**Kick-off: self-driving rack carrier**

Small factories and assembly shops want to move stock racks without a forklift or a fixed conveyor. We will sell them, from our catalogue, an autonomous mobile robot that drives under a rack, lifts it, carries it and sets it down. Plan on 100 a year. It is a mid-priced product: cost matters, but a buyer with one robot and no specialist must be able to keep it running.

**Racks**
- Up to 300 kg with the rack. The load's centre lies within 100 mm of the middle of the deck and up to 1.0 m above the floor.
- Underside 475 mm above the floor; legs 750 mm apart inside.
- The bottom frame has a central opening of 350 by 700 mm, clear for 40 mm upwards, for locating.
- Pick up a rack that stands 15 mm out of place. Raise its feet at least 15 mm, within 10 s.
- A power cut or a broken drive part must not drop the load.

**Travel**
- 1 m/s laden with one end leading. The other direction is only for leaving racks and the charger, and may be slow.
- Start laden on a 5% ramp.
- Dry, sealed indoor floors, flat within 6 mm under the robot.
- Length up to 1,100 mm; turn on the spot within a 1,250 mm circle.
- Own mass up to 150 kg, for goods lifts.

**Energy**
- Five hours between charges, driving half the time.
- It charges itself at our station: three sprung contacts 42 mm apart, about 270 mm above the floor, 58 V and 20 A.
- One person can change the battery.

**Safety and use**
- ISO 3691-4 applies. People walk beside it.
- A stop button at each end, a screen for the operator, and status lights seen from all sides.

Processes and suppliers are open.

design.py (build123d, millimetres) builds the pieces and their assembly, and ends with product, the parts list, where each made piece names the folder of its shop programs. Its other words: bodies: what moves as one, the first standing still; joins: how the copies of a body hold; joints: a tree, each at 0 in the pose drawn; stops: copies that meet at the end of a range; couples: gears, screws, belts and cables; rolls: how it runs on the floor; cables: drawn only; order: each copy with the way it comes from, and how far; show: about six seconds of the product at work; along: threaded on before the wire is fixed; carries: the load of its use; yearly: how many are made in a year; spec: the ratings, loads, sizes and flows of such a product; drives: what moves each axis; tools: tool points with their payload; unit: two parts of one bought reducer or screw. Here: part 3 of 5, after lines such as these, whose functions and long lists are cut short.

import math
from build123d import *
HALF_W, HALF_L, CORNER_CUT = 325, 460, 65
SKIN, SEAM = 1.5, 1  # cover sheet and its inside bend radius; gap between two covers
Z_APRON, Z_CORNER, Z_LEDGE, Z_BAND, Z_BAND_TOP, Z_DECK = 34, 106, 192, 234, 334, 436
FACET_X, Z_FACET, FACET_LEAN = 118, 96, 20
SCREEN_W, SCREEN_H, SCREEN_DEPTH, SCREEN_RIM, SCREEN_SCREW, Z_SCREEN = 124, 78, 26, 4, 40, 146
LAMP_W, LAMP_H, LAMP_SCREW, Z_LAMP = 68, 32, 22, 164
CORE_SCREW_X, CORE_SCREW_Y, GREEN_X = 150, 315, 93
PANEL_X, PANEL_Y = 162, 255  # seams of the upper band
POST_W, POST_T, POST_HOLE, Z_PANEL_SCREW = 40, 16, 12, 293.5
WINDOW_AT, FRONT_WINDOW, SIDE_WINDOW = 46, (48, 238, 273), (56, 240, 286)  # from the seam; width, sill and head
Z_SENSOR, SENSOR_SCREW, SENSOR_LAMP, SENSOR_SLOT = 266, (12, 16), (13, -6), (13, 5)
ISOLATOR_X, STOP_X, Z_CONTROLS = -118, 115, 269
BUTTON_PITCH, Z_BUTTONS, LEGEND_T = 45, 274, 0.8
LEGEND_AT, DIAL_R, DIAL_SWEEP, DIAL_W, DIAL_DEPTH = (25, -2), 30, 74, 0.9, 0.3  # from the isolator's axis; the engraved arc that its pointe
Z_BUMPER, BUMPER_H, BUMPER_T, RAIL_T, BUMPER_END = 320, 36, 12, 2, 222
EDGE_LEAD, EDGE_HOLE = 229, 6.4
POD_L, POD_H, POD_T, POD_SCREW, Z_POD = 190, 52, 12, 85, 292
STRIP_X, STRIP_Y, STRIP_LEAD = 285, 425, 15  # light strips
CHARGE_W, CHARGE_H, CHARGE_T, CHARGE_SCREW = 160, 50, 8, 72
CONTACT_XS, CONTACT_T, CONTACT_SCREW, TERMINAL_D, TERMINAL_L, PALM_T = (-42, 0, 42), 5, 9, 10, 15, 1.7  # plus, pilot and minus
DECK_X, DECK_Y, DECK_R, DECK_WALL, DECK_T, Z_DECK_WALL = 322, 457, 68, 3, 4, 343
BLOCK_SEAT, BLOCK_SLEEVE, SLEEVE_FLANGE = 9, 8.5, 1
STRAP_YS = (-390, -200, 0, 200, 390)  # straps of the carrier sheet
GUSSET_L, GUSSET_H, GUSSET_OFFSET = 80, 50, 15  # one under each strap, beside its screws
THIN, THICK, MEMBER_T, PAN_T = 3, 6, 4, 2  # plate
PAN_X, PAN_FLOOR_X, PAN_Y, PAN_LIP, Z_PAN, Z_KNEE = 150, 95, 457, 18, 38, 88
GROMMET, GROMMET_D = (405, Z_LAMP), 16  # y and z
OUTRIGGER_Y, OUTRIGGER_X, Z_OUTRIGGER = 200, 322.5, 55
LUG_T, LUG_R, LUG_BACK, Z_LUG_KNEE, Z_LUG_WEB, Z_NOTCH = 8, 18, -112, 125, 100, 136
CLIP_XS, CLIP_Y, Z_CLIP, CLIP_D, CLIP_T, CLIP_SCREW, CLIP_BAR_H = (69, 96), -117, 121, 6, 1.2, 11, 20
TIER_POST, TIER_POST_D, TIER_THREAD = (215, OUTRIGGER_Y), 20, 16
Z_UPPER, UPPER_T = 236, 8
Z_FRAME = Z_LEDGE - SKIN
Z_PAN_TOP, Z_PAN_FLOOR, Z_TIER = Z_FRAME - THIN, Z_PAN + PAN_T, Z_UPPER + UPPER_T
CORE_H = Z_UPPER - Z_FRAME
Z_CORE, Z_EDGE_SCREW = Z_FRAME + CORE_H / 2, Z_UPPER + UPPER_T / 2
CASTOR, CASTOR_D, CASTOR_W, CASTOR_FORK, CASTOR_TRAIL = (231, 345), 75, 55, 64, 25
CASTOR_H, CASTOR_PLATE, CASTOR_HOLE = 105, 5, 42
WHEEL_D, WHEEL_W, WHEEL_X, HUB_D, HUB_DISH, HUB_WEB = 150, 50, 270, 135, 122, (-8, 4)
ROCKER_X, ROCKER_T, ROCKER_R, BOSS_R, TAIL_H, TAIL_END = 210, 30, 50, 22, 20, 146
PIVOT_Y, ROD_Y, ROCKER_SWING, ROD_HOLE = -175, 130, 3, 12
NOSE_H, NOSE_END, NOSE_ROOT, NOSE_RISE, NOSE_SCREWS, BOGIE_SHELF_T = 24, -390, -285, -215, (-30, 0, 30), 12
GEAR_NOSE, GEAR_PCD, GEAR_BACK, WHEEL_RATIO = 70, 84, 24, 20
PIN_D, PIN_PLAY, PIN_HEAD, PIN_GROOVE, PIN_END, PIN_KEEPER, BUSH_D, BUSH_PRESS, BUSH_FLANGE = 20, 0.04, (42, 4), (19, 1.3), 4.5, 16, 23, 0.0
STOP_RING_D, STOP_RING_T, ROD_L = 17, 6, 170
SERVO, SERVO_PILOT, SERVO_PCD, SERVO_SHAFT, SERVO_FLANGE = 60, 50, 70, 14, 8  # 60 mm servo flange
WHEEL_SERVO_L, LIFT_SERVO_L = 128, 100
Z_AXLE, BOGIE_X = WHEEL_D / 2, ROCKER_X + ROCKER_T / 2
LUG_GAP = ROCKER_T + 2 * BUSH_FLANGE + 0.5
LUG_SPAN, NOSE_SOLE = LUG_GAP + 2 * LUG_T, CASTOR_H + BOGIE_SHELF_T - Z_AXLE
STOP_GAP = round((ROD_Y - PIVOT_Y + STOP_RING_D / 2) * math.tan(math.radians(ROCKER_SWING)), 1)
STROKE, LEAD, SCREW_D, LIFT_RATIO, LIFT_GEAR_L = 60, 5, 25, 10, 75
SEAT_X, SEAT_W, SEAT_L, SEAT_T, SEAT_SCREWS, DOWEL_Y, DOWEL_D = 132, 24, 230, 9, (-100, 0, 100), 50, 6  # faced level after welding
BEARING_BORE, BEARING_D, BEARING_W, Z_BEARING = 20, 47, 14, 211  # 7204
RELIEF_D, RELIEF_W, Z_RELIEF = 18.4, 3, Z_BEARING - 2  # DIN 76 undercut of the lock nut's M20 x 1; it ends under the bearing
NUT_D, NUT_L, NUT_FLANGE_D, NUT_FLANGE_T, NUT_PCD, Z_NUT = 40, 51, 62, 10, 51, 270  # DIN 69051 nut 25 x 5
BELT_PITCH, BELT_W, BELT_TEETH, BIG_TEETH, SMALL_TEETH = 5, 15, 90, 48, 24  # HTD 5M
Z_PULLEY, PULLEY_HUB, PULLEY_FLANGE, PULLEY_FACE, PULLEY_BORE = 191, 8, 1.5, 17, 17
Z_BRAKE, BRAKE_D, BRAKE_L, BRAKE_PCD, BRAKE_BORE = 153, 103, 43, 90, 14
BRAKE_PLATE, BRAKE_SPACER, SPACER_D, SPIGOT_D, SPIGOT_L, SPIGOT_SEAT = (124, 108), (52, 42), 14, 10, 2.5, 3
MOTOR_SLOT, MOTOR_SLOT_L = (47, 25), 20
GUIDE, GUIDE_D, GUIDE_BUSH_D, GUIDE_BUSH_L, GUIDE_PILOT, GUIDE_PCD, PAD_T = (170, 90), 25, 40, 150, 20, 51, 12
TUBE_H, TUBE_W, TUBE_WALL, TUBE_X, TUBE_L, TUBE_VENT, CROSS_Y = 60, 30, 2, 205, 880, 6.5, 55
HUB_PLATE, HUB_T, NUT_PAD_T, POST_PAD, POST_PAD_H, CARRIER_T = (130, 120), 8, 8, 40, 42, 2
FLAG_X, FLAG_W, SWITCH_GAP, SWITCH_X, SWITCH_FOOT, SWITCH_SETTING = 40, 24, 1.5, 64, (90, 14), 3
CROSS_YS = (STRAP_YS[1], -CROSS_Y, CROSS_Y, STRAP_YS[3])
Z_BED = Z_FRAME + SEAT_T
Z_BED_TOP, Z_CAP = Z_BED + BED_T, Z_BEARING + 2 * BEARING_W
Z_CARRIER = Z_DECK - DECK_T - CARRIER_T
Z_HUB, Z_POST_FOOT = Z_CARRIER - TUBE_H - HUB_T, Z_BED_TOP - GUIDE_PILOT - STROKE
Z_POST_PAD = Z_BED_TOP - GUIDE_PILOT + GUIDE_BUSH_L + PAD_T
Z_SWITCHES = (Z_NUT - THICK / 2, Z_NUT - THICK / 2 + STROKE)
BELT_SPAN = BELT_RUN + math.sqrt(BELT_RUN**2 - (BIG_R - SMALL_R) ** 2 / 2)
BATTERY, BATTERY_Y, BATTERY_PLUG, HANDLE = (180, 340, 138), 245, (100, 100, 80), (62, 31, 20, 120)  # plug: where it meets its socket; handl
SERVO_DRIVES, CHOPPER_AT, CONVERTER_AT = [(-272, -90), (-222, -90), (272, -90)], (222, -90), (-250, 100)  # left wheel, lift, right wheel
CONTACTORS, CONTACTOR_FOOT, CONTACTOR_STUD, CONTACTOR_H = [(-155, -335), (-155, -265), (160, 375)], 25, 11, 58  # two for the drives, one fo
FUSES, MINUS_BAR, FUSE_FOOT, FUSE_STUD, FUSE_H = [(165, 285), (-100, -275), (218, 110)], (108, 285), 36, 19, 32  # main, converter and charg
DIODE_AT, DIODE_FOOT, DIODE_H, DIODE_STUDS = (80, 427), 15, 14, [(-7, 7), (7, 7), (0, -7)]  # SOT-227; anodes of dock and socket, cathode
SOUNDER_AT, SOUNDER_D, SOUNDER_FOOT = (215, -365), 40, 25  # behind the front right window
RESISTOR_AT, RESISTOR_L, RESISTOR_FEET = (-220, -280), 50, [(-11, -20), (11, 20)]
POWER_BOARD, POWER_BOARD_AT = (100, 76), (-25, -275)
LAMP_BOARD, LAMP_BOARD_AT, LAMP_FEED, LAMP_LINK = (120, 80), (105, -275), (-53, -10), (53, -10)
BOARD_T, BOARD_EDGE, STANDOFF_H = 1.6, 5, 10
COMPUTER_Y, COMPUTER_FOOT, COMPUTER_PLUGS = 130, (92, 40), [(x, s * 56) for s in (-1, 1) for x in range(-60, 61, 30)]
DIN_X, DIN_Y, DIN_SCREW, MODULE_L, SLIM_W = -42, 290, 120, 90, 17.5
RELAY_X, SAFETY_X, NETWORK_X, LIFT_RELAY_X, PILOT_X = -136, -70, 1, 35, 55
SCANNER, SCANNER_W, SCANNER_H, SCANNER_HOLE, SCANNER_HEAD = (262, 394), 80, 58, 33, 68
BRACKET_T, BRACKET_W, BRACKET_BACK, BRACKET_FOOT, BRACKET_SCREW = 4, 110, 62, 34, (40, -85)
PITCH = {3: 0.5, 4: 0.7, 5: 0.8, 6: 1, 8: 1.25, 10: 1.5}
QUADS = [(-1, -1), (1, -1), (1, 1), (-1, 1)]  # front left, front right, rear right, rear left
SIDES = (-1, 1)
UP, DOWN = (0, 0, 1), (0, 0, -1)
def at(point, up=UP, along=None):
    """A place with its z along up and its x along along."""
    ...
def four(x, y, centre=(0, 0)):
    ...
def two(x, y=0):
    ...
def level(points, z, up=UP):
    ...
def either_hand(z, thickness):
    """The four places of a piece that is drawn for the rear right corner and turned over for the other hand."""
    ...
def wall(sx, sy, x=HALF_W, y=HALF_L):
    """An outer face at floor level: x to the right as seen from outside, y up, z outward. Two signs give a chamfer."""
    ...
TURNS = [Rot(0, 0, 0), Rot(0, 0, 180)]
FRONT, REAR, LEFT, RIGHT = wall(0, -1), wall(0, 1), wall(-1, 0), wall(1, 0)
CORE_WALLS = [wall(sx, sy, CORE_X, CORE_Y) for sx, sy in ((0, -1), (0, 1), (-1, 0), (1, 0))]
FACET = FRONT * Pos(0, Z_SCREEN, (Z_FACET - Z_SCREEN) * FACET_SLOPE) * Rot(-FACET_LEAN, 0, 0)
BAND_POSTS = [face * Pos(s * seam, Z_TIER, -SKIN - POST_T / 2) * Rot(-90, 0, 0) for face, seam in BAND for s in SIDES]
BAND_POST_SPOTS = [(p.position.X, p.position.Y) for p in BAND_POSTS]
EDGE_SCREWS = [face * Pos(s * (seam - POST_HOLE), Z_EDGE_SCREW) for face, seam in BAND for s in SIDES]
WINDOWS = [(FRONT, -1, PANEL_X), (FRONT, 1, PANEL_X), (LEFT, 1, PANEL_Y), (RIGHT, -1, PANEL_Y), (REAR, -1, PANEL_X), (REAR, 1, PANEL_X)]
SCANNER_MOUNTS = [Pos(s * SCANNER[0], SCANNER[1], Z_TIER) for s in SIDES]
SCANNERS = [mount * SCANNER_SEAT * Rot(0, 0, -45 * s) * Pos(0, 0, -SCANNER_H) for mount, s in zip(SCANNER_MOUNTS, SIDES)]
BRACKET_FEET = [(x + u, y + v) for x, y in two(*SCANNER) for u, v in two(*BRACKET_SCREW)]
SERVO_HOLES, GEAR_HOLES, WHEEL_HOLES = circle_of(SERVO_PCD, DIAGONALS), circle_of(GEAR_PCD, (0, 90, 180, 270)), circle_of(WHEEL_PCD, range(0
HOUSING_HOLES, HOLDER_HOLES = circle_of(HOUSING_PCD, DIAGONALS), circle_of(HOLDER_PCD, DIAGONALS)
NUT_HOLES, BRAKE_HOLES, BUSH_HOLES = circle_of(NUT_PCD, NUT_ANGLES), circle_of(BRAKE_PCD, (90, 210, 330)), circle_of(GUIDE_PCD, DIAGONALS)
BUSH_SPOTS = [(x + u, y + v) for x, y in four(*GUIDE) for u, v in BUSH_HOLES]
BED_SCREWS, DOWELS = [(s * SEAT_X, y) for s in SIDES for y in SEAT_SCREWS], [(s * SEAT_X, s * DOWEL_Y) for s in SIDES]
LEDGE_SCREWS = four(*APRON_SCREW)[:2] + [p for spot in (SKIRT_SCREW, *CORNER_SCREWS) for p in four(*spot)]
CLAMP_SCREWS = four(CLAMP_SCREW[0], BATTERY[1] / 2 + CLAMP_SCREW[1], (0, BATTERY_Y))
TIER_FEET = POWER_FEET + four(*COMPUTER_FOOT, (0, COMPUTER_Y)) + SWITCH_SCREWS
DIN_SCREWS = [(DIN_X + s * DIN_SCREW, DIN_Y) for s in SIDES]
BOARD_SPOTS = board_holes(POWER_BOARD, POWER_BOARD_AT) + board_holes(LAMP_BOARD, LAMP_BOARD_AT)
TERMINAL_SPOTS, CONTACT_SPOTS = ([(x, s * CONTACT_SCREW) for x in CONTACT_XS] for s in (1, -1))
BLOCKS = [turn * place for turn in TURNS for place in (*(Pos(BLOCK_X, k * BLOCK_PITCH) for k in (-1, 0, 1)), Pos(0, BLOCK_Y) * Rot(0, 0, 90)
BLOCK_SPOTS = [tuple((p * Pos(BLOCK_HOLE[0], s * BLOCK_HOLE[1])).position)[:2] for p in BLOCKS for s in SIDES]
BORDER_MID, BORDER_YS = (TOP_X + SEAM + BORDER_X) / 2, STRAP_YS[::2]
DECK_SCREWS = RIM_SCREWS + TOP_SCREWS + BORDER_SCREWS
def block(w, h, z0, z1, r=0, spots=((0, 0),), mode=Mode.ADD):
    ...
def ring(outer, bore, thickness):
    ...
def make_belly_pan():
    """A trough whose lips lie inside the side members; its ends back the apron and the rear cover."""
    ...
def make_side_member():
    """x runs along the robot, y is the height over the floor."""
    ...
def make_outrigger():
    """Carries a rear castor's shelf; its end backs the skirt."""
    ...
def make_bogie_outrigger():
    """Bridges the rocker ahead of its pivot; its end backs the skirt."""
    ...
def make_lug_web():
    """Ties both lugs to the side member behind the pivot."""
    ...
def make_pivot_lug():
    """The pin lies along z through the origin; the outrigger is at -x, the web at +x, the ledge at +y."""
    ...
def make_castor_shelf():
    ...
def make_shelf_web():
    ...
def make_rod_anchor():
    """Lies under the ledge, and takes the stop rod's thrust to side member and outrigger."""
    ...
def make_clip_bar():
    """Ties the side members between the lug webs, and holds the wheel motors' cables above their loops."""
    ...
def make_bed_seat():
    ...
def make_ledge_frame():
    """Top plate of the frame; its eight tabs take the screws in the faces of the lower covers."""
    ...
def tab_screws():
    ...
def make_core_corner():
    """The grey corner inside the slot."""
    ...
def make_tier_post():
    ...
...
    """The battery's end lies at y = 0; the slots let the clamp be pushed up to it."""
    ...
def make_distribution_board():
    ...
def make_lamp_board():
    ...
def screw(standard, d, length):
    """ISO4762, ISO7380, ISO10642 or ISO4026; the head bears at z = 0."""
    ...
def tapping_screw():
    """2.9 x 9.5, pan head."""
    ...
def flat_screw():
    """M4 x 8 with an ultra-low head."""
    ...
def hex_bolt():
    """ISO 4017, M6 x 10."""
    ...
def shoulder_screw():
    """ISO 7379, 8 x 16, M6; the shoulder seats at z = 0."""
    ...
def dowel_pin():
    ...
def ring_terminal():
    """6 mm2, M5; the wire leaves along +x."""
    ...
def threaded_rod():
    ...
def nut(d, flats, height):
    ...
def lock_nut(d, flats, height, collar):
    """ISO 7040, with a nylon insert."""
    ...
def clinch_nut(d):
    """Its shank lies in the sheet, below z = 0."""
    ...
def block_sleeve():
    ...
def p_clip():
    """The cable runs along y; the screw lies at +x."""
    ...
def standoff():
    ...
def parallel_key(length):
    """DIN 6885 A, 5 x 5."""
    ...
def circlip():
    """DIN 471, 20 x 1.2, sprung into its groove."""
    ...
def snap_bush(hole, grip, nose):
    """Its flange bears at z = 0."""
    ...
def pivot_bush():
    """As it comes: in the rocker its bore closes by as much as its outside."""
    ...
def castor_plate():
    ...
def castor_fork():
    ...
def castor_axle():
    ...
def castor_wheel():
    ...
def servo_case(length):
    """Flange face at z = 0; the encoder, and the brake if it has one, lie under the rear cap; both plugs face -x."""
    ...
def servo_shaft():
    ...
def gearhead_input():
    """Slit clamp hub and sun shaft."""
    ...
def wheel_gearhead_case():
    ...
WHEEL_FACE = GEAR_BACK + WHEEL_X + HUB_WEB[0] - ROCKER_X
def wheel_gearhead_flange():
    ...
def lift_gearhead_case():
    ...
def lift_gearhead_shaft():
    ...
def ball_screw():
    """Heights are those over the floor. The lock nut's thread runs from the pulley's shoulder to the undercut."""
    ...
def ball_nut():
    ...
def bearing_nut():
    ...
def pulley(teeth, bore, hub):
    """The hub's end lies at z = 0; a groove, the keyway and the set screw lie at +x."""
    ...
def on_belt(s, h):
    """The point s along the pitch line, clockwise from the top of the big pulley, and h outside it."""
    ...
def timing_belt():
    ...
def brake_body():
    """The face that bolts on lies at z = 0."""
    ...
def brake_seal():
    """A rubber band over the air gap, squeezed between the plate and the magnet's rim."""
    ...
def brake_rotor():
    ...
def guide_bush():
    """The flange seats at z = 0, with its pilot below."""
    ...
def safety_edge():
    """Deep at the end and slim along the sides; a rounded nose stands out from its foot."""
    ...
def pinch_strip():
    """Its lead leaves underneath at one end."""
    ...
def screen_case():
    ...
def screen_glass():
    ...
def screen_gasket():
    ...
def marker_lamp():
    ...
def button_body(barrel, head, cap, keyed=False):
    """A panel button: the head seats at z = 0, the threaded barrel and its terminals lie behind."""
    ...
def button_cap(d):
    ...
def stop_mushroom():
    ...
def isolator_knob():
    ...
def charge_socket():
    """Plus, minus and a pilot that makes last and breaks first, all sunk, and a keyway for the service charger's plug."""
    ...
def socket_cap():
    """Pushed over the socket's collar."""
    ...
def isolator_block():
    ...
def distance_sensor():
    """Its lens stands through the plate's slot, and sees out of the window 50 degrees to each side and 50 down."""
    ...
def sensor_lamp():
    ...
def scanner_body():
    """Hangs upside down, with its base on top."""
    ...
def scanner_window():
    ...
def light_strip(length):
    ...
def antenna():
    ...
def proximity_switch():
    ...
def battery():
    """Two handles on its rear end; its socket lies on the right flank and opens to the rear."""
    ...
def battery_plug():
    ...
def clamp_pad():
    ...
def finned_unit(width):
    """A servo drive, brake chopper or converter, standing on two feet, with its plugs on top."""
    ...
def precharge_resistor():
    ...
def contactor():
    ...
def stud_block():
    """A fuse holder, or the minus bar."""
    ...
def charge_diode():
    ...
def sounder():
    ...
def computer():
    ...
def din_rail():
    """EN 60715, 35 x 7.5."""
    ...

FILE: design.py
def rail_module(width):
    """Its sprung foot hooks under the rail's lips."""
    with BuildPart() as p:
        block(width, MODULE_L, 3, 66, 1)
        block(width - 6, 50, 66, 78, 1)
        block(width, 35, 6.5, 7.5, mode=Mode.SUBTRACT)
        block(width, 33.5, 3, 6.5, mode=Mode.SUBTRACT)
    return p.part


# ================================================================ places of the moving parts
DRIVES = [at((s * ROCKER_X, 0, Z_AXLE), (s, 0, 0), (0, 1, 0)) for s in SIDES]  # left and right: z outward, x to the rear
WHEEL_GEARS = [d * Pos(0, 0, -GEAR_BACK) for d in DRIVES]
WHEELS = [d * Pos(0, 0, WHEEL_X - ROCKER_X) for d in DRIVES]
PIVOTS = [d * Pos(PIVOT_Y, 0, ROCKER_T / 2) for d in DRIVES]
PINS = [at((s * (BOGIE_X + LUG_SPAN / 2), PIVOT_Y, Z_AXLE), (-s, 0, 0), UP) for s in SIDES]
ROCKERS = [at((s * BOGIE_X - ROCKER_T / 2, 0, Z_AXLE), (1, 0, 0), (0, 1, 0)) for s in SIDES]
LUGS = [at((s * (BOGIE_X + k * (LUG_GAP + LUG_T) / 2), PIVOT_Y, Z_AXLE), (1, 0, 0), (0, 1, 0)) for s in SIDES for k in SIDES]
RODS = two(BOGIE_X, ROD_Y)
ROD_STOPS = [at((*spot, Z_AXLE + s * (TAIL_H / 2 + STOP_GAP)), (0, 0, s)) for s in (1, -1) for spot in RODS]  # over and under each tail
CASTOR_AXLES = [at((x, y + CASTOR_TRAIL, CASTOR_D / 2), (1, 0, 0), (0, 0, 1)) for x, y in four(*CASTOR)]
LIFT_GEAR = at((0, -BELT_SPAN, Z_BED + LIFT_GEAR_L), DOWN, (1, 0, 0))
BELT = Pos(0, 0, Z_PULLEY - PULLEY_HUB - PULLEY_FLANGE - PULLEY_FACE / 2) * Rot(0, 0, -90)
BIG_KEY = on_belt(76.5 * BELT_PITCH, 0).rotate(Axis.Z, -90)  # each keyway points at a tooth of the belt
SMALL_KEY = (on_belt(31.5 * BELT_PITCH, 0) - Vector(BELT_SPAN, 0)).rotate(Axis.Z, -90)
PULLEYS = [at((0, 0, Z_PULLEY), DOWN, BIG_KEY), at((0, -BELT_SPAN, Z_PULLEY), DOWN, SMALL_KEY)]
SCREW = at((0, 0, 0), UP, BIG_KEY)
BRAKE = at((0, 0, Z_BRAKE), DOWN, (-1, 0, 0))
SENSORS = [face * Pos(way * (seam + WINDOW_AT), Z_SENSOR, -POST_T - 2 * SKIN) for face, way, seam in WINDOWS]
STOPS = [face * Pos(STOP_X, Z_CONTROLS) for face in (FRONT, REAR)]
ISOLATOR = FRONT * Pos(ISOLATOR_X, Z_CONTROLS)
BUTTON_PLATE = wall(-1, -1) * Pos(0, Z_BUTTONS)
BUTTONS = [BUTTON_PLATE * Pos(*spot) for spot in two(BUTTON_PITCH / 2)]
GREENS = [CORE_WALLS[0] * Pos(*spot) for spot in two(GREEN_X, Z_CORE)]
LAMPS = [wall(*q) * Pos(0, Z_LAMP) for q in QUADS]
PODS = [face * Pos(0, Z_POD) for face in (LEFT, RIGHT)]
CHARGE, SOCKET = REAR * Pos(0, Z_CONTROLS), REAR * Pos(-STOP_X, Z_CONTROLS)
TERMINALS = [CHARGE * at((x, y, CHARGE_T - TERMINAL_L), DOWN, (0, 1, 0)) for x, y in TERMINAL_SPOTS]
PLUG = Pos(0, BATTERY_Y, Z_PAN_FLOOR) * Pos(*BATTERY_PLUG)
CASTOR_SPOTS = [spot for centre in four(*CASTOR) for spot in four(CASTOR_HOLE, CASTOR_HOLE, centre)]
CORE_SCREWS = [face * Pos(*spot) for face, x in zip(CORE_WALLS, (CORE_SCREW_X, CORE_SCREW_X, CORE_SCREW_Y, CORE_SCREW_Y)) for spot in two(x, Z_CORE)]
CLIP_BAR = at((0, CLIP_Y + CLIP_D / 2 + CLIP_T, Z_CLIP), (0, -1, 0), (1, 0, 0))
CLIPS = [CLIP_BAR * Pos(s * x, 0) * Rot(0, 0, 90 - 90 * s) for s in SIDES for x in CLIP_XS]
CLAMPS = [Pos(0, BATTERY_Y + s * BATTERY[1] / 2, Z_PAN_FLOOR) * Rot(0, 0, 90 - 90 * s) for s in SIDES]
GUSSETS = [at((s * (TUBE_X + TUBE_W / 2), y - math.copysign(GUSSET_OFFSET, y), Z_CARRIER), (0, -s, 0), (s, 0, 0)) for s in SIDES for y in STRAP_YS]
BOARD_POSTS = level(BOARD_SPOTS, Z_TIER)
GROMMETS = [at((sx * PAN_X, sy * GROMMET[0], GROMMET[1]), (sx, 0, 0)) for sx, sy in QUADS]


def athwart(sx, y, z=0):
    """The place of a cross plate, with its x outward from the side member."""
    return at((sx * PAN_X, y, z), (0, -sx, 0), (sx, 0, 0))


def copies(places, part):
    return [place * part for place in places]


def within(places, inner):
    return [place * spot for place in places for spot in inner]


if __name__ == "__main__":
    cover_screw, foot_screw, sheet_nut = screw("ISO7380", 4, 8), screw("ISO4762", 4, 10), clinch_nut(4)
    behind_cover = [at((0, 0, -SKIN - THIN), DOWN)]
    assembly = Compound(children=[
        # frame
        Pos(0, 0, 0) * make_belly_pan(),  # Belly pan-1
        *copies([wall(s, 0, PAN_X) for s in SIDES], make_side_member()),  # Side member
        *copies([athwart(s, OUTRIGGER_Y) for s in SIDES], make_outrigger()),  # Outrigger
        *copies([athwart(s, -OUTRIGGER_Y) for s in SIDES], make_bogie_outrigger()),  # Bogie outrigger
        *copies([athwart(s, LUG_BACK + THIN / 2) for s in SIDES], make_lug_web()),  # Lug web
        *copies(LUGS, make_pivot_lug()),  # Pivot lug
        *copies(either_hand(CASTOR_H, THICK)[:1:-1], make_castor_shelf()),  # Castor shelf
        *copies([athwart(s, CASTOR[1], CASTOR_H + THICK) for s in SIDES], make_shelf_web()),  # Shelf web
        *copies(either_hand(Z_PAN_TOP - THICK, THICK)[:1:-1], make_rod_anchor()),  # Rod anchor
        CLIP_BAR * make_clip_bar(),  # Clip bar-1
        Pos(0, 0, Z_PAN_TOP) * make_ledge_frame(),  # Ledge frame-1
        *copies(either_hand(Z_FRAME, CORE_H), make_core_corner()),  # Core corner
        *copies(level(four(*TIER_POST), Z_FRAME), make_tier_post()),  # Tier post
        *copies(GROMMETS, snap_bush(GROMMET_D, MEMBER_T, 5)),  # Grommet
        *copies(level(CLAMP_SCREWS, Z_PAN, DOWN), clinch_nut(6)),  # Pan nut
        *copies(within(TURNS[::-1], [Pos(SEAT_X, 0, Z_FRAME)]), make_bed_seat()),  # Bed seat
        *copies(level(DOWELS, Z_FRAME), dowel_pin()),  # Bed dowel
        *copies(level(LEDGE_SCREWS, Z_PAN_TOP, DOWN), sheet_nut),  # Ledge nut
        *copies(within(tab_screws(), behind_cover), sheet_nut),  # Tab nut
        *copies(within(CORE_SCREWS, behind_cover), sheet_nut),  # Core nut
        *copies(CLIPS, p_clip()),  # Cable clip
        *copies(within(CLIPS, [Pos(CLIP_SCREW, 0, 2 * CLIP_T + 0.2)]), cover_screw),  # Clip screw
        # castors
        *copies(level(four(*CASTOR), 0), castor_plate()),  # Castor plate
        *copies(level(four(*CASTOR), 0), castor_fork()),  # Castor fork
        *copies(CASTOR_AXLES, castor_axle()),  # Castor axle
        *copies(within(CASTOR_AXLES, [Pos(0, 0, -CASTOR_FORK / 2 - 10)]), nut(12, 18, 10)),  # Castor nut
        *copies(within(CASTOR_AXLES, [Pos(0, 0, s * (CASTOR_W / 4 + 0.25)) for s in SIDES]), castor_wheel()),  # Castor wheel
        *copies(level(CASTOR_SPOTS[:8], CASTOR_H - CASTOR_PLATE, DOWN), screw("ISO4762", 8, 16)),  # Bogie castor screw
        *copies(level(CASTOR_SPOTS[8:], CASTOR_H - CASTOR_PLATE, DOWN), screw("ISO4762", 8, 25)),  # Castor screw
        *copies(level(CASTOR_SPOTS[8:], CASTOR_H + THICK), lock_nut(8, 13, 6.8, 2.4)),  # Shelf nut
        # bogies and wheel drives
        *copies(ROCKERS, make_rocker()),  # Rocker
        *copies([at((s * CASTOR[0], -CASTOR[1], CASTOR_H), UP, (s, 0, 0)) for s in SIDES], make_bogie_shelf()),  # Bogie shelf
        *copies(level([(s * BOGIE_X, y - CASTOR[1]) for s in SIDES for y in NOSE_SCREWS], Z_AXLE + NOSE_SOLE + NOSE_H), screw("ISO4762", 8, 35)),  # Nose screw
        *copies(within(PIVOTS, [at((0, 0, s * ROCKER_T / 2), (0, 0, s)) for s in SIDES]), pivot_bush()),  # Pivot bush
        *copies(PINS, make_pivot_pin()),  # Pivot pin
        *copies(within(PINS, [at((PIN_KEEPER, 0, -PIN_HEAD[1]), DOWN)]), screw("ISO4762", 5, 10)),  # Keeper screw
        *copies(within(PIVOTS, [at((0, 0, -LUG_SPAN / 2 - 0.55), DOWN)]), circlip()),  # Circlip
        *copies(WHEEL_GEARS, wheel_gearhead_case()),  # Wheel gearhead case
        *copies(WHEEL_GEARS, gearhead_input()),  # Wheel gearhead input
        *copies(WHEEL_GEARS, wheel_gearhead_flange()),  # Wheel gearhead flange
        *copies(within(DRIVES, level(GEAR_HOLES, -6, DOWN)), screw("ISO4762", 6, 20)),  # Gearhead screw
        *copies(WHEEL_GEARS, servo_case(WHEEL_SERVO_L)),  # Wheel servo case
        *copies(WHEEL_GEARS, servo_shaft()),  # Wheel servo shaft
        *copies(within([*WHEEL_GEARS, LIFT_GEAR], level(SERVO_HOLES, -SERVO_FLANGE, DOWN)), screw("ISO4762", 5, 16)),  # Servo screw
        *copies(WHEELS, make_wheel_hub()),  # Wheel hub
        *copies(WHEELS, make_tyre()),  # Tyre
        *copies(within(WHEELS, level(WHEEL_HOLES, HUB_WEB[1])), screw("ISO4762", 6, 20)),  # Wheel screw
        *copies(level(RODS, Z_PAN_TOP + 12), threaded_rod()),  # Stop rod
        *copies(ROD_STOPS, make_stop_ring()),  # Stop ring
        *copies(within(ROD_STOPS, [Pos(0, 0, STOP_RING_T)]), ring(16, 8.4, 1.6)),  # Rod washer
        *copies(within(ROD_STOPS, [Pos(0, 0, STOP_RING_T + 1.6)]), lock_nut(8, 13, 6.8, 2.4)),  # Rod lock nut
        *copies(level(RODS, Z_PAN_TOP - THICK, DOWN) + level(RODS, Z_PAN_TOP), nut(8, 13, 4)),  # Rod nut
        # lift drive
        Pos(0, 0, Z_BED) * make_lift_bed(),  # Lift bed-1
        *copies(level(BED_SCREWS, Z_BED_TOP), screw("ISO4762", 6, 25)),  # Bed screw
        Pos(0, 0, Z_BED_TOP) * make_screw_housing(),  # Screw housing-1
        *copies([Pos(0, 0, Z_BEARING + k * BEARING_W) for k in (0, 1)], ring(BEARING_D, 33.1, BEARING_W)),  # Bearing outer ring
        *copies([Pos(0, 0, Z_BEARING + k * BEARING_W) for k in (0, 1)], ring(33, BEARING_BORE, BEARING_W)),  # Bearing inner ring
        Pos(0, 0, Z_BEARING - 10) * bearing_nut(),  # Bearing nut-1
        Pos(0, 0, Z_CAP) * make_bearing_cap(),  # Bearing cap-1
        *copies(level(HOUSING_HOLES, Z_CAP + THICK), screw("ISO4762", 6, 40)),  # Housing screw
        SCREW * ball_screw(),  # Ball screw-1
        Pos(0, 0, Z_NUT) * ball_nut(),  # Ball nut-1
        Pos(0, 0, Z_NUT + NUT_FLANGE_T) * make_nut_holder(),  # Nut holder-1

        Pos(0, 0, Z_HUB - NUT_PAD_T) * make_nut_pad(),  # Nut pad-1
        Pos(0, 0, Z_NUT - THICK) * make_switch_flag(),  # Switch flag-1
        *copies(level(NUT_HOLES, Z_NUT - THICK, DOWN), screw("ISO4762", 6, 25)),  # Nut screw
        PULLEYS[0] * pulley(BIG_TEETH, PULLEY_BORE, 36),  # Screw pulley-1
        PULLEYS[1] * pulley(SMALL_TEETH, SERVO_SHAFT, 28),  # Motor pulley-1
        *copies([p * at((d / 2 - 3, 0, 11), (1, 0, 0), UP) for p, d in zip(PULLEYS, (PULLEY_BORE, SERVO_SHAFT))], parallel_key(20)),  # Pulley key
        *copies([p * at((d / 2 + 7, 0, PULLEY_HUB / 2), (1, 0, 0)) for p, d in zip(PULLEYS, (PULLEY_BORE, SERVO_SHAFT))], screw("ISO4026", 5, 5)),  # Set screw
        BELT * timing_belt(),  # Belt-1
        Pos(0, -BELT_SPAN, Z_BED - THICK) * make_motor_plate(),  # Motor plate-1
        LIFT_GEAR * lift_gearhead_case(),  # Lift gearhead case-1
        LIFT_GEAR * gearhead_input(),  # Lift gearhead input-1
        at(LIFT_GEAR.position, DOWN, SMALL_KEY) * lift_gearhead_shaft(),  # Lift gearhead shaft-1
        LIFT_GEAR * servo_case(LIFT_SERVO_L),  # Lift servo case-1
        LIFT_GEAR * servo_shaft(),  # Lift servo shaft-1
        *copies(within([LIFT_GEAR], level(SERVO_HOLES, LIFT_GEAR_L + THICK)), screw("ISO4762", 5, 16)),  # Motor plate screw
        *copies(level(four(*MOTOR_SLOT, (0, -BELT_SPAN)), Z_BED_TOP), ring(12, 6.4, 1.6)),  # Tension washer
        *copies(level(four(*MOTOR_SLOT, (0, -BELT_SPAN)), Z_BED_TOP + 1.6), screw("ISO4762", 6, 30)),  # Tension screw
        Pos(0, 0, Z_BRAKE) * make_brake_plate(),  # Brake plate-1
        *copies(level(four(*BRAKE_SPACER), Z_BRAKE + THICK), make_brake_spacer()),  # Brake spacer
        *copies(level(four(*BRAKE_SPACER), Z_BRAKE, DOWN), screw("ISO4762", 5, 60)),  # Spacer screw
        BRAKE * brake_body(),  # Brake body-1
        BRAKE * brake_seal(),  # Brake seal-1
        at((0, 0, Z_BRAKE), DOWN, BIG_KEY) * brake_rotor(),  # Brake rotor-1
        SCREW * at((BRAKE_BORE / 2 - 3, 0, Z_BRAKE - 10), (1, 0, 0), UP) * parallel_key(16),  # Brake key-1
        *copies(level(BRAKE_HOLES, Z_BRAKE - BRAKE_L, DOWN), screw("ISO4762", 5, 50)),  # Brake screw
        # lift guides
        *copies(level(four(*GUIDE), Z_BED_TOP), guide_bush()),  # Guide bush
        *copies(level(BUSH_SPOTS, Z_BED_TOP + 8), screw("ISO4762", 5, 20)),  # Bush screw
        *copies(level(four(*GUIDE), Z_POST_PAD - PAD_T), make_rest_pad()),  # Rest pad
        *copies(level(four(*GUIDE), Z_POST_FOOT), make_guide_post()),  # Guide post
        *copies(level(four(*GUIDE), Z_POST_FOOT, DOWN), make_stop_washer()),  # Stop washer
        *copies(level(four(*GUIDE), Z_POST_FOOT - THICK, DOWN) + level(four(*GUIDE), Z_POST_PAD + POST_PAD_H), screw("ISO4762", 10, 25)),  # Post screw
        Pos(SWITCH_X, 0, Z_TIER) * make_switch_bracket(),  # Switch bracket-1
        *copies([at((FLAG_X + SWITCH_GAP, 0, z), (1, 0, 0)) for z in Z_SWITCHES], proximity_switch()),  # End switch
        *copies([at((SWITCH_X + THIN * (s > 0), 0, z), (s, 0, 0), (0, 1, 0)) for s in SIDES for z in Z_SWITCHES], nut(12, 17, 4)),  # Switch nut
        # lift frame and deck
        *copies([Pos(s * TUBE_X, 0, Z_CARRIER - TUBE_H / 2) * Rot(0, 0, 90) for s in SIDES], make_long_tube()),  # Long tube
        *copies([Pos(0, y, Z_CARRIER - TUBE_H / 2) for y in CROSS_YS], make_cross_tube()),  # Cross tube
        Pos(0, 0, Z_HUB) * make_hub_plate(),  # Hub plate-1
        *copies(level(four(*GUIDE), Z_POST_PAD), make_post_pad()),  # Post pad
        Pos(0, 0, Z_CARRIER) * make_carrier_sheet(),  # Carrier sheet-1
        *copies(GUSSETS, make_gusset()),  # Gusset
        *copies(level(DECK_SCREWS, Z_CARRIER, DOWN), sheet_nut),  # Deck nut
        *copies(level(HOLDER_HOLES, Z_HUB - NUT_PAD_T), shoulder_screw()),  # Holder screw
        *copies(within(TURNS, [Pos(0, 0, Z_DECK_WALL)]), make_deck_wall()),  # Deck wall
        Pos(0, 0, Z_DECK - DECK_T) * make_deck_rim(),  # Deck rim-1
        Pos(0, 0, Z_DECK - DECK_T) * make_top_plate(),  # Top plate-1
        *copies(within(TURNS, [Pos(BORDER_MID, 0, Z_DECK - DECK_T)]), make_border_strip()),  # Border strip
        *copies(level(DECK_SCREWS, Z_DECK), screw("ISO10642", 4, 10)),  # Deck screw
        *copies(within([Pos(0, 0, Z_DECK)], BLOCKS), make_locating_block()),  # Locating block
        *copies(level(BLOCK_SPOTS, Z_DECK), block_sleeve()),  # Block sleeve
        *copies(level(BLOCK_SPOTS, Z_DECK + BLOCK_SEAT + SLEEVE_FLANGE), screw("ISO4762", 6, 25)),  # Block screw
        *copies(level(BLOCK_SPOTS, Z_DECK - DECK_T, DOWN), lock_nut(6, 10, 5.2, 1.8)),  # Block nut
        # upper tier
        Pos(0, 0, Z_UPPER) * make_upper_plate(),  # Upper plate-1
        *copies(level(four(*TIER_POST), Z_TIER), screw("ISO4762", 8, 20)),  # Tier screw
        *copies(BAND_POSTS, make_band_post()),  # Band post
        *copies(level(BAND_POST_SPOTS, Z_UPPER, DOWN), screw("ISO10642", 5, 20)),  # Band post screw
        Pos(0, 0, Z_BAND_TOP) * make_top_ring(),  # Top ring-1
        *copies(within(TURNS, [Pos(0, 0, Z_BAND_TOP + THIN)]), make_finger_guard()),  # Finger guard
        *copies(level(BAND_POST_SPOTS, Z_BAND_TOP + THIN), screw("ISO10642", 4, 12)),  # Ring screw
        *copies(within(TURNS, [Pos(0, 0, Z_BAND_TOP + THIN)]), pinch_strip()),  # Pinch strip
        FRONT * make_front_panel(),  # Front panel-1
        REAR * make_rear_panel(),  # Rear panel-1
        *copies([LEFT, RIGHT], make_side_panel()),  # Side panel
        Pos(0, 0, Z_BAND) * make_button_corner(),  # Button corner-1
        Pos(0, 0, Z_BAND) * make_sensor_corner(),  # Sensor corner-1
        TURNS[1] * Pos(0, 0, Z_BAND) * make_rear_right_corner(),  # Rear right corner-1
        TURNS[1] * Pos(0, 0, Z_BAND) * make_rear_left_corner(),  # Rear left corner-1
        *copies(EDGE_SCREWS + within([FRONT, REAR], level(two(PANEL_X - POST_HOLE, Z_PANEL_SCREW), 0)), screw("ISO7380", 4, 10)),  # Panel screw
        *copies(within(TURNS, [Pos(0, 0, Z_BUMPER - BUMPER_H / 2)]), make_bumper_rail()),  # Bumper rail
        *copies(within(TURNS, rail_screws()), screw("ISO7380", 4, 12)),  # Rail screw
        *copies(within(TURNS, [RIGHT * at((EDGE_LEAD, Z_BUMPER, -SKIN), DOWN)]), snap_bush(EDGE_HOLE, SKIN + RAIL_T, 2.5)),  # Lead grommet
        *copies(within(TURNS, [Pos(0, 0, Z_BUMPER)]), safety_edge()),  # Safety edge
        *copies(PODS, make_antenna_cover()),  # Antenna cover
        *copies(PODS, antenna()),  # Antenna
        *copies(within(PODS, level(two(POD_SCREW), -SKIN, DOWN)), tapping_screw()),  # Antenna screw
        *copies([p * Pos(0, 0, SKIN / 2) * Rot(0, 90 - 90 * way, 0) for p, (_, way, _) in zip(SENSORS, WINDOWS)], make_sensor_plate()),  # Sensor plate
        *copies([p * at((way * (POST_HOLE - WINDOW_AT), Z_PANEL_SCREW - Z_SENSOR, 0), DOWN) for p, (_, way, _) in zip(SENSORS, WINDOWS)], cover_screw),  # Sensor plate screw
        *copies(SENSORS, distance_sensor()),  # Distance sensor
        *copies(SENSORS, sensor_lamp()),  # Sensor lamp
        *copies(within(SENSORS, level(two(*SENSOR_SCREW), SKIN)), screw("ISO7380", 3, 6)),  # Sensor screw
        *copies(SCANNERS, scanner_body()),  # Scanner body
        *copies(SCANNERS, scanner_window()),  # Scanner window
        *copies(SCANNER_MOUNTS, make_scanner_bracket()),  # Scanner bracket
        *copies(within(SCANNERS, level(four(SCANNER_HOLE, SCANNER_HOLE), SCANNER_H + BRACKET_T)), screw("ISO7380", 4, 12)),  # Scanner screw
        *copies(within(TURNS, [Pos(0, -STRIP_Y, Z_UPPER)]), light_strip(280)),  # End light strip
        *copies(within(TURNS, [Pos(-STRIP_X, 0, Z_UPPER) * Rot(0, 0, 90)]), light_strip(520)),  # Side light strip
        # controls
        ISOLATOR * Rot(0, 0, -45) * isolator_knob(),  # Isolator knob-1
        ISOLATOR * Pos(0, 0, -SKIN) * isolator_block(),  # Isolator block-1
        ISOLATOR * Pos(*LEGEND_AT) * make_legend_plate(),  # Legend plate-1
        *copies(STOPS, button_body(22, 30, 22, keyed=True)),  # Stop button body
        *copies(STOPS, stop_mushroom()),  # Stop button head
        BUTTON_PLATE * make_button_plate(),  # Button plate-1
        *copies(within(BUTTONS, [Pos(0, 0, LEGEND_T)]), button_body(19, 24, 15)),  # Steel button body
        *copies(within(BUTTONS, [Pos(0, 0, LEGEND_T)]), button_cap(15)),  # Steel button cap
        *copies(within(BUTTONS, [at((0, 0, -SKIN), DOWN)]), nut(19, 22, 2.5)),  # Button nut
        GREENS[0] * button_body(22, 35, 25),  # Start button body-1
        GREENS[0] * button_cap(25),  # Start button cap-1
        GREENS[1] * button_body(22, 30, 20),  # Release button body-1
        GREENS[1] * button_cap(20),  # Release button cap-1
        SOCKET * charge_socket(),  # Charge socket-1
        SOCKET * socket_cap(),  # Socket cap-1
        *copies(within([*STOPS, *GREENS, SOCKET], [at((0, 0, -SKIN), DOWN)]), nut(22, 26, 2.5)),  # Panel nut
        # core and lower covers
        CORE_WALLS[0] * Pos(0, Z_CORE) * make_core_front(),  # Core front-1
        CORE_WALLS[1] * Pos(0, Z_CORE) * make_core_rear(),  # Core rear-1
        *copies(within(CORE_WALLS[2:], [Pos(0, Z_CORE)]), make_core_side()),  # Core side
        *copies(CORE_SCREWS, cover_screw),  # Core screw
        FRONT * make_apron(),  # Apron-1
        *copies([at((s * (FACET_X + SKIN / 2), -HALF_L, 0), (1, 0, 0), (0, 1, 0)) for s in SIDES], make_apron_cheek()),  # Apron cheek
        REAR * make_rear_cover(),  # Rear cover-1
        *copies([LEFT, RIGHT], make_skirt()),  # Skirt
        *copies(within(TURNS, [Pos(0, 0, Z_CORNER)]), make_left_corner_wall()),  # Left corner wall
        *copies(within(TURNS, [Pos(0, 0, Z_CORNER)]), make_right_corner_wall()),  # Right corner wall
        *copies(either_hand(Z_FRAME, SKIN)[:2], make_corner_top()),  # Corner top
        *copies(either_hand(Z_FRAME, SKIN)[2:], make_scanner_top()),  # Scanner top
        *copies(tab_screws(), cover_screw),  # Cover screw
        *copies(level(LEDGE_SCREWS, Z_LEDGE), flat_screw()),  # Ledge screw
        *copies(LAMPS, marker_lamp()),  # Marker lamp
        *copies(within(LAMPS, level(two(LAMP_SCREW), -SKIN, DOWN)), cover_screw),  # Lamp screw
        FACET * screen_case(),  # Screen case-1
        FACET * screen_glass(),  # Screen glass-1
        FACET * screen_gasket(),  # Screen gasket-1
        FACET * make_screen_clamp(),  # Screen clamp-1
        *copies(within([FACET], level(two(SCREEN_SCREW), -SCREEN_DEPTH - SKIN, DOWN)), cover_screw),  # Screen screw
        # charging
        CHARGE * make_charge_block(),  # Charge block-1
        *copies(within([CHARGE], level(two(CHARGE_SCREW), CHARGE_T)), screw("ISO7380", 4, 16)),  # Charge block screw
        *copies(within([CHARGE], level(two(CHARGE_SCREW), -SKIN, DOWN)), nut(4, 7, 3.2)),  # Charge nut
        *copies([CHARGE * Pos(x, 0, CHARGE_T) for x in CONTACT_XS], make_charge_contact()),  # Charge contact
        *copies(within([CHARGE], level(CONTACT_SPOTS, CHARGE_T + CONTACT_T)), screw("ISO10642", 5, 20)),  # Contact screw
        *copies(within([CHARGE], level(TERMINAL_SPOTS, CHARGE_T + CONTACT_T)), screw("ISO10642", 5, 30)),  # Terminal screw
        *copies(within(TERMINALS, [Pos(0, 0, -TERMINAL_L)]), ring(TERMINAL_D, 5.3, TERMINAL_L)),  # Terminal sleeve
        *copies(TERMINALS, ring_terminal()),  # Terminal lug
        *copies(within([CHARGE], level(CONTACT_SPOTS, 0, DOWN)) + within(TERMINALS, [Pos(0, 0, PALM_T)]), ring(10, 5.3, 1)),  # Contact washer
        *copies(within([CHARGE], level(CONTACT_SPOTS, -1, DOWN)) + within(TERMINALS, [Pos(0, 0, PALM_T + 1)]), nut(5, 8, 4.7)),  # Contact nut
        # supply and control gear
        Pos(0, BATTERY_Y, Z_PAN_FLOOR) * battery(),  # Battery-1
        PLUG * battery_plug(),  # Battery plug-1
        *copies(CLAMPS, make_battery_clamp()),  # Battery clamp
        *copies(CLAMPS, clamp_pad()),  # Clamp pad
        *copies(level(CLAMP_SCREWS, Z_PAN_FLOOR + THIN), hex_bolt()),  # Clamp screw
        *copies(level(SERVO_DRIVES, Z_TIER), finned_unit(34)),  # Servo drive
        Pos(*CHOPPER_AT, Z_TIER) * finned_unit(34),  # Brake chopper-1
        Pos(*CONVERTER_AT, Z_TIER) * finned_unit(44),  # Converter-1
        *copies(level(CONTACTORS, Z_TIER), contactor()),  # Contactor
        Pos(*FUSES[0], Z_TIER) * stud_block(),  # Main fuse-1
        Pos(*FUSES[1], Z_TIER) * stud_block(),  # Converter fuse-1
        Pos(*FUSES[2], Z_TIER) * stud_block(),  # Charge fuse-1
        Pos(*DIODE_AT, Z_TIER) * charge_diode(),  # Charge diode-1
        Pos(*SOUNDER_AT, Z_TIER) * sounder(),  # Sounder-1
        Pos(*MINUS_BAR, Z_TIER) * stud_block(),  # Minus bar-1
        Pos(*RESISTOR_AT, Z_TIER) * precharge_resistor(),  # Precharge resistor-1
        *copies(level(TIER_FEET, Z_TIER + 3) + level(DIN_SCREWS, Z_TIER + 1) + level(BRACKET_FEET, Z_TIER + BRACKET_T), foot_screw),  # Foot screw
        *copies(BOARD_POSTS, standoff()),  # Standoff
        Pos(*POWER_BOARD_AT, Z_TIER + STANDOFF_H) * make_distribution_board(),  # Distribution board-1
        Pos(*LAMP_BOARD_AT, Z_TIER + STANDOFF_H) * make_lamp_board(),  # Lamp board-1
        *copies(within(BOARD_POSTS, [Pos(0, 0, STANDOFF_H + BOARD_T)]), screw("ISO4762", 3, 6)),  # Board screw
        Pos(0, COMPUTER_Y, Z_TIER) * computer(),  # Computer-1
        Pos(DIN_X, DIN_Y, Z_TIER) * din_rail(),  # Mounting rail-1
        Pos(RELAY_X, DIN_Y, Z_TIER) * rail_module(34),  # Brake relay-1
        Pos(SAFETY_X, DIN_Y, Z_TIER) * rail_module(90),  # Safety controller-1
        Pos(NETWORK_X, DIN_Y, Z_TIER) * rail_module(44),  # Ethernet switch-1
        Pos(LIFT_RELAY_X, DIN_Y, Z_TIER) * rail_module(SLIM_W),  # Lift brake relay-1
        Pos(PILOT_X, DIN_Y, Z_TIER) * rail_module(SLIM_W),  # Pilot module-1
    ])


# ================================================================ product
WHITE, BLACK, GREY, ZINC = "#dedee2 paint", "#222226 paint", "#5a5e5c paint", "zinc steel"
S235, S355, DC01, AL6061, AL5052 = "mild steel S235", "structural steel S355", "steel DC01", "aluminium 6061-T6", "aluminium 5052-H32"
DX51D, C45, SHAFT_STEEL, COPPER, POM, NBR = "galvanised steel DX51D", "steel C45", "hardened shaft steel", "copper", "acetal (POM)", "rubber NBR"
MADE = [
    (S235, GREY, ["Belly pan", "Side member", "Outrigger", "Bogie outrigger", "Lug web", "Pivot lug", "Castor shelf", "Shelf web", "Rod anchor", "Clip bar", "Ledge frame", "Bed seat",
                  "Core corner", "Tier post"]),
    (S235, BLACK, ["Long tube", "Cross tube", "Carrier sheet", "Gusset"]),
    (S355, BLACK, ["Hub plate", "Post pad"]),
    (S235, ZINC, ["Bearing cap", "Motor plate", "Stop washer", "Switch flag", "Switch bracket"]),
    (S235, "blackened steel", ["Brake plate"]),
    (C45, "blackened steel", ["Screw housing", "Pivot pin"]),
    (SHAFT_STEEL, "bright steel", ["Guide post"]),
    (AL6061, "#202022 aluminium", ["Rocker", "Bogie shelf"]),
    (AL6061, BLACK, ["Wheel hub"]),  # grit-blasted and sprayed with bonding primer for the tyre
    (AL6061, "aluminium", ["Lift bed", "Nut holder", "Brake spacer", "Upper plate", "Band post"]),
    (AL5052, "aluminium", ["Scanner bracket"]),
    (AL5052, BLACK, ["Deck wall", "Deck rim", "Top plate", "Border strip", "Top ring", "Finger guard", "Bumper rail"]),
    (AL5052, "#b4b6ba aluminium", ["Button plate", "Legend plate"]),
    (DC01, WHITE, ["Front panel", "Rear panel", "Side panel", "Button corner", "Sensor corner", "Rear right corner", "Rear left corner", "Core front", "Core rear", "Core side",
                   "Apron", "Apron cheek", "Rear cover", "Skirt", "Left corner wall", "Right corner wall", "Corner top", "Scanner top"]),
    (DX51D, ZINC, ["Sensor plate", "Screen clamp", "Battery clamp"]),
    (POM, "#1c1c1e plastic", ["Locating block", "Charge block"]),
    ("PA12", "#2a2c2c plastic", ["Antenna cover"]),
    (COPPER, "nickel", ["Charge contact"]),
    (NBR, "black rubber", ["Stop ring", "Rest pad", "Nut pad"]),
    ("TPU", "#2e2e2c plastic", ["Tyre"]),
    ("FR4", "green", ["Distribution board", "Lamp board"]),
]
STANDARD = {
    "ISO4762 M3x6": ["Board screw"], "ISO4762 M4x10": ["Foot screw"], "ISO4762 M5x10": ["Keeper screw"], "ISO4762 M5x16": ["Servo screw", "Motor plate screw"],
    "ISO4762 M5x20": ["Bush screw"], "ISO4762 M5x50": ["Brake screw"], "ISO4762 M5x60": ["Spacer screw"], "ISO4762 M6x20": ["Gearhead screw", "Wheel screw"],
    "ISO4762 M6x25": ["Nut screw", "Block screw", "Bed screw"], "ISO4762 M6x30": ["Tension screw"], "ISO4762 M6x40": ["Housing screw"],
    "ISO4762 M8x16": ["Bogie castor screw"], "ISO4762 M8x20": ["Tier screw"], "ISO4762 M8x25": ["Castor screw"], "ISO4762 M8x35": ["Nose screw"], "ISO4762 M10x25": ["Post screw"],
    "ISO4017 M6x10": ["Clamp screw"],
    "ISO7380 M3x6": ["Sensor screw"], "ISO7380 M4x8": ["Sensor plate screw", "Core screw", "Cover screw", "Lamp screw", "Screen screw", "Clip screw"],
    "ISO7380 M4x10": ["Panel screw"], "ISO7380 M4x12": ["Rail screw", "Scanner screw"], "ISO7380 M4x16": ["Charge block screw"],
    "ISO10642 M4x10": ["Deck screw"], "ISO10642 M4x12": ["Ring screw"], "ISO10642 M5x20": ["Band post screw", "Contact screw"], "ISO10642 M5x30": ["Terminal screw"],
    "ISO4026 M5x5": ["Set screw"], "TAPPING 2.9x9.5": ["Antenna screw"], "ISO2338 6x16": ["Bed dowel"],
    "ISO4032 M4": ["Charge nut"], "ISO4032 M5": ["Contact nut"], "ISO4035 M8": ["Rod nut"], "ISO7040 M6": ["Block nut"], "ISO7040 M8": ["Rod lock nut", "Shelf nut"],
    "CLINCH M4": ["Ledge nut", "Tab nut", "Core nut", "Deck nut"], "CLINCH M6": ["Pan nut"],
    "ISO7089 M5": ["Contact washer"], "ISO7089 M6": ["Tension washer"], "ISO7089 M8": ["Rod washer"], f"ROD M8x{ROD_L}": ["Stop rod"],
}


def threads(d, spots, z0, z1, male=False, pitch=None):
    return [{"male": male, "d": d, "pitch": pitch or PITCH[d], "from": [x, y, z0], "to": [x, y, z1]} for x, y in spots]


def unit(name, material, parts):
    """The parts of one bought unit: piece name to (finish, grams, threads...)."""
    return {piece: {"bought": name, "material": material, "finish": finish, "grams": grams, **({"threads": sum(more, [])} if more else {})} for piece, (finish, grams, *more) in parts.items()}


def names(piece, count, first=1):
    return [f"{piece}-{k}" for k in range(first, first + count)]


def each(k, *pieces):
    return [f"{piece}-{k}" for piece in pieces]


def put(what, way=UP, travel=60):
    return {"put": [what] if isinstance(what, str) else what, "from": list(way), "travel": travel}


def group(name, first, *steps):
    return {"group": name, "steps": [{"put": [first] if isinstance(first, str) else first}, *steps]}


def out(place, sign=1):
    """The z of a place."""
    return [round(sign * v, 6) for v in Plane(place).z_dir]


def hinge(name, on, point, axis, **more):
    return {"name": name, "type": "hinge", "on": on, "moves": name, "at": list(point), "axis": list(axis), **more}


AXIS = [(0, 0)]
MOTOR_THREADS = threads(5, SERVO_HOLES, 0, 12)
BARREL = {d: threads(d, AXIS, 0, -18, True, 1) for d in (19, 22)}
BOUGHT = {
    **unit("twin-wheel swivel castor 75 x 55, nylon wheels with polyurethane tread, top plate 104 x 104, 150 kg", "steel", {
        "Castor plate": ("black paint", 480), "Castor fork": ("black paint", 470), "Castor axle": (ZINC, 90, threads(12, AXIS, -CASTOR_FORK / 2 - 12, 3 - CASTOR_FORK / 2, True, 1.75)),
        "Castor nut": (ZINC, 13, threads(12, AXIS, 0, 10, pitch=1.75)), "Castor wheel": ("#4a4a46 plastic", 130)}),
    **unit("servo motor 48 V 400 W, 1.27 N m, 3000 rpm, sin-cos safety encoder, 24 V 8 W holding brake", "steel", {"Wheel servo case": ("black paint", 1500), "Wheel servo shaft": ("bright steel", 80)}),
    **unit("servo motor 48 V 200 W, 0.64 N m, 3000 rpm, multi-turn absolute safety encoder", "steel", {"Lift servo case": ("black paint", 900), "Lift servo shaft": ("bright steel", 80)}),
    **unit("planetary wheel gearbox 20:1, output flange in a sealed crossed-roller bearing, clamp hub", "steel", {
        "Wheel gearhead case": ("black paint", 1000, MOTOR_THREADS), "Wheel gearhead input": ("bright steel", 130),
        "Wheel gearhead flange": ("bright steel", 560, threads(6, WHEEL_HOLES, WHEEL_FACE, WHEEL_FACE - 12))}),
    **unit("planetary gearbox 10:1, size 60, keyed shaft 14, clamp hub", "steel", {
        "Lift gearhead case": ("aluminium", 750, MOTOR_THREADS, threads(5, SERVO_HOLES, LIFT_GEAR_L, LIFT_GEAR_L - 13)), "Lift gearhead input": ("bright steel", 130),
        "Lift gearhead shaft": ("bright steel", 120)}),
    **unit("ball screw and nut 25 x 5 with wipers, ends machined, 16.9 kN", "bearing steel", {
        "Ball screw": ("bright steel", 760, threads(BEARING_BORE, AXIS, Z_PULLEY, Z_RELIEF, True, 1)), "Ball nut": ("grey steel", 370)}),
    **unit("angular contact ball bearing 7204 B, 20 x 47 x 14, sealed", "bearing steel", {"Bearing outer ring": ("bright steel", 60), "Bearing inner ring": ("bright steel", 50)}),
    **unit("bearing lock nut M20 x 1", "steel", {"Bearing nut": ("blackened steel", 36, threads(BEARING_BORE, AXIS, 0, 10, pitch=1))}),
    **unit("spring-applied brake 8 N m, 24 V 25 W, bore 14, with dust seal", "steel", {
        "Brake body": (ZINC, 1360), "Brake rotor": ("black linings", 144), "Brake seal": ("black rubber", 18)}),
    **unit("timing pulley HTD 5M, 48 teeth, 15 mm belt, bore 17, keyway", "aluminium", {"Screw pulley": ("aluminium", 230,
        [{"male": False, "d": 5, "pitch": 0.8, "from": [18, 0, 4], "to": [10.5, 0, 4]}])}),
    **unit("timing pulley HTD 5M, 24 teeth, 15 mm belt, bore 14, keyway", "aluminium", {"Motor pulley": ("aluminium", 55,
        [{"male": False, "d": 5, "pitch": 0.8, "from": [14, 0, 4], "to": [9, 0, 4]}])}),
    "Belt": {"bought": "timing belt round-tooth 5 mm, 15 wide, endless, 450 long, 90 teeth", "material": "rubber", "finish": "black rubber", "grams": 23, "flexible": True},
    "Circlip": {"bought": "shaft circlip DIN 471 20 x 1.2, groove 19 x 1.3", "material": "spring steel", "finish": "blackened spring steel", "grams": 1.3},
    "Grommet": {"bought": "nylon snap bush for a 16 mm hole in 4 mm plate", "material": "PA6", "finish": "black plastic", "grams": 0.7, "flexible": True},
    "Cable clip": {"bought": "nylon P-clip 6 mm, 10 wide, M4, black", "material": "PA6", "finish": "black plastic", "grams": 0.65, "flexible": True},
    "Lead grommet": {"bought": "nylon snap bush for a 6.4 mm hole in 3.5 mm sheet", "material": "PA6", "finish": "black plastic", "grams": 0.15, "flexible": True},
    **unit("parallel key DIN6885 A 5 x 5 x 20, steel C45", "steel C45", {"Pulley key": ("bright steel", 3.7)}),
    **unit("parallel key DIN6885 A 5 x 5 x 16, steel C45", "steel C45", {"Brake key": ("bright steel", 2.9)}),
    **unit("flanged plain bush 20 x 23 x 16.5, flange 30, plastic, bore E10 once pressed into H7", "filled pa6 with solid lubricant", {"Pivot bush": ("dark grey plastic", 3)}),

    **unit("flanged guide housing 25 x 40 x 150 with pilot, two oil-free bronze bushes", "aluminium", {"Guide bush": ("aluminium", 460)}),
    **unit("shoulder screw 8 x 16, M6, ISO 7379, 12.9", "alloy steel 12.9", {"Holder screw": ("blackened steel", 13.5, threads(6, AXIS, -2.6, -11, True))}),
    **unit("ultra-low head socket screw M4 x 8, head 8 x 0.8, stainless", "stainless steel 304", {"Ledge screw": ("stainless steel", 1, threads(4, AXIS, 0, -8, True))}),
    **unit("brass spacer sleeve 5.3 x 10 x 15, tinned", "brass", {"Terminal sleeve": ("tin", 7)}),
    **unit("bare ring terminal 6 mm2, M5", "copper, tinned", {"Terminal lug": ("tin", 2.2)}),
    **unit("inductive safety switch M12, flush, 4 mm, two OSSD outputs, 24 V", "brass", {"End switch": ("nickel", 30, threads(12, AXIS, 0, 44, True, 1))}),
    **unit("hex lock nut M12x1", "brass", {"Switch nut": ("nickel", 4, threads(12, AXIS, 0, 4, pitch=1))}),
    **unit("hex lock nut M19x1", "brass", {"Button nut": ("nickel", 3, threads(19, AXIS, 0, 2.5, pitch=1))}),
    **unit("hex lock nut M22x1", "brass", {"Panel nut": ("nickel", 4, threads(22, AXIS, 0, 2.5, pitch=1))}),
    **unit("hexagon standoff M3 x 10, male-female, brass", "brass", {"Standoff": ("brass", 2, threads(3, AXIS, 0, -6, True), threads(3, AXIS, STANDOFF_H, 3))}),
    **unit("flanged compression limiter sleeve 6.4 x 8.3 x 10, flange 12", "steel", {"Block sleeve": (ZINC, 2.2)}),
    **unit("self-adhesive foam pad 60 x 20 x 6", "foam", {"Clamp pad": ("black foam", 1)}),
    **unit("foam gasket 124 x 78 x 2, sold with the screen", "foam", {"Screen gasket": ("black foam", 0.5)}),
    **unit("self-adhesive foam safety bumper 34 x 30 with switch strip, made to shape, 24 V", "foam", {"Safety edge": ("#26262a rubber", 420)}),
    **unit("self-adhesive ribbon switch 14 x 4, trips at 5 N, made to shape, 24 V", "rubber EPDM", {"Pinch strip": ("#26262a rubber", 80)}),
    **unit("touchscreen 5 inch, 24 V 4 W", "ABS", {"Screen case": ("#16181c plastic", 220, threads(4, two(SCREEN_SCREW), -SCREEN_DEPTH, 9 - SCREEN_DEPTH)), "Screen glass": ("#dce8f8 plastic", 25)}),
    **unit("oval LED marker lamp, amber, 24 V 1 W", "PC", {"Marker lamp": ("#c8601a plastic", 25, threads(4, two(LAMP_SCREW), 0, 8.5))}),
    **unit("self-adhesive LED strip, green, 280 long, 24 V 3 W", "silicone", {"End light strip": ("#50f0a0 plastic", 14)}),
    **unit("self-adhesive LED strip, green, 520 long, 24 V 5 W", "silicone", {"Side light strip": ("#50f0a0 plastic", 26)}),
    **unit("isolator handle for a 22 mm hole", "PA6", {"Isolator knob": ("#141418 plastic", 20, threads(22, AXIS, 0, -14, True, 1))}),
    **unit("rotary isolator switch block, two poles, 60 V DC 63 A", "PA6", {"Isolator block": ("black plastic", 160, threads(22, AXIS, 0, -14, pitch=1))}),
    **unit("emergency stop button 22 mm, twist release, 2 NC, 24 V", "PA6", {"Stop button body": ("chrome", 35, BARREL[22]), "Stop button head": ("#c81e2c plastic", 10)}),
    **unit("panel push button 19 mm, momentary, flush, 24 V 5 A", "stainless steel 304", {"Steel button body": ("stainless steel", 22, BARREL[19]), "Steel button cap": ("#8c8c88 steel", 4)}),
    **unit("panel push button 22 mm, momentary, lit green, 24 V 5 A", "PA6", {"Start button body": ("#183c28 plastic", 24, BARREL[22]), "Start button cap": ("#20c060 plastic", 3)}),
    **unit("panel push button 22 mm, momentary, two NO contacts, green, 24 V 5 A", "PA6", {"Release button body": ("chrome", 24, BARREL[22]), "Release button cap": ("#0c4a28 plastic", 3)}),
    **unit("3D distance sensor, time of flight, field 100 x 100 degrees, range 2 m, PNP stop output, NPN warning output, 24 V 2 W", "ABS", {
        "Distance sensor": ("black plastic", 35, threads(3, two(*SENSOR_SCREW), 0, -7)), "Sensor lamp": ("#ff5070 plastic", 0.2)}),
    **unit("safety laser scanner, 270 degrees, 24 V 6 W", "aluminium", {
        "Scanner body": ("#e0b818 paint", 600, threads(4, four(SCANNER_HOLE, SCANNER_HOLE), SCANNER_H, SCANNER_H - 11)), "Scanner window": ("black plastic", 150)}),
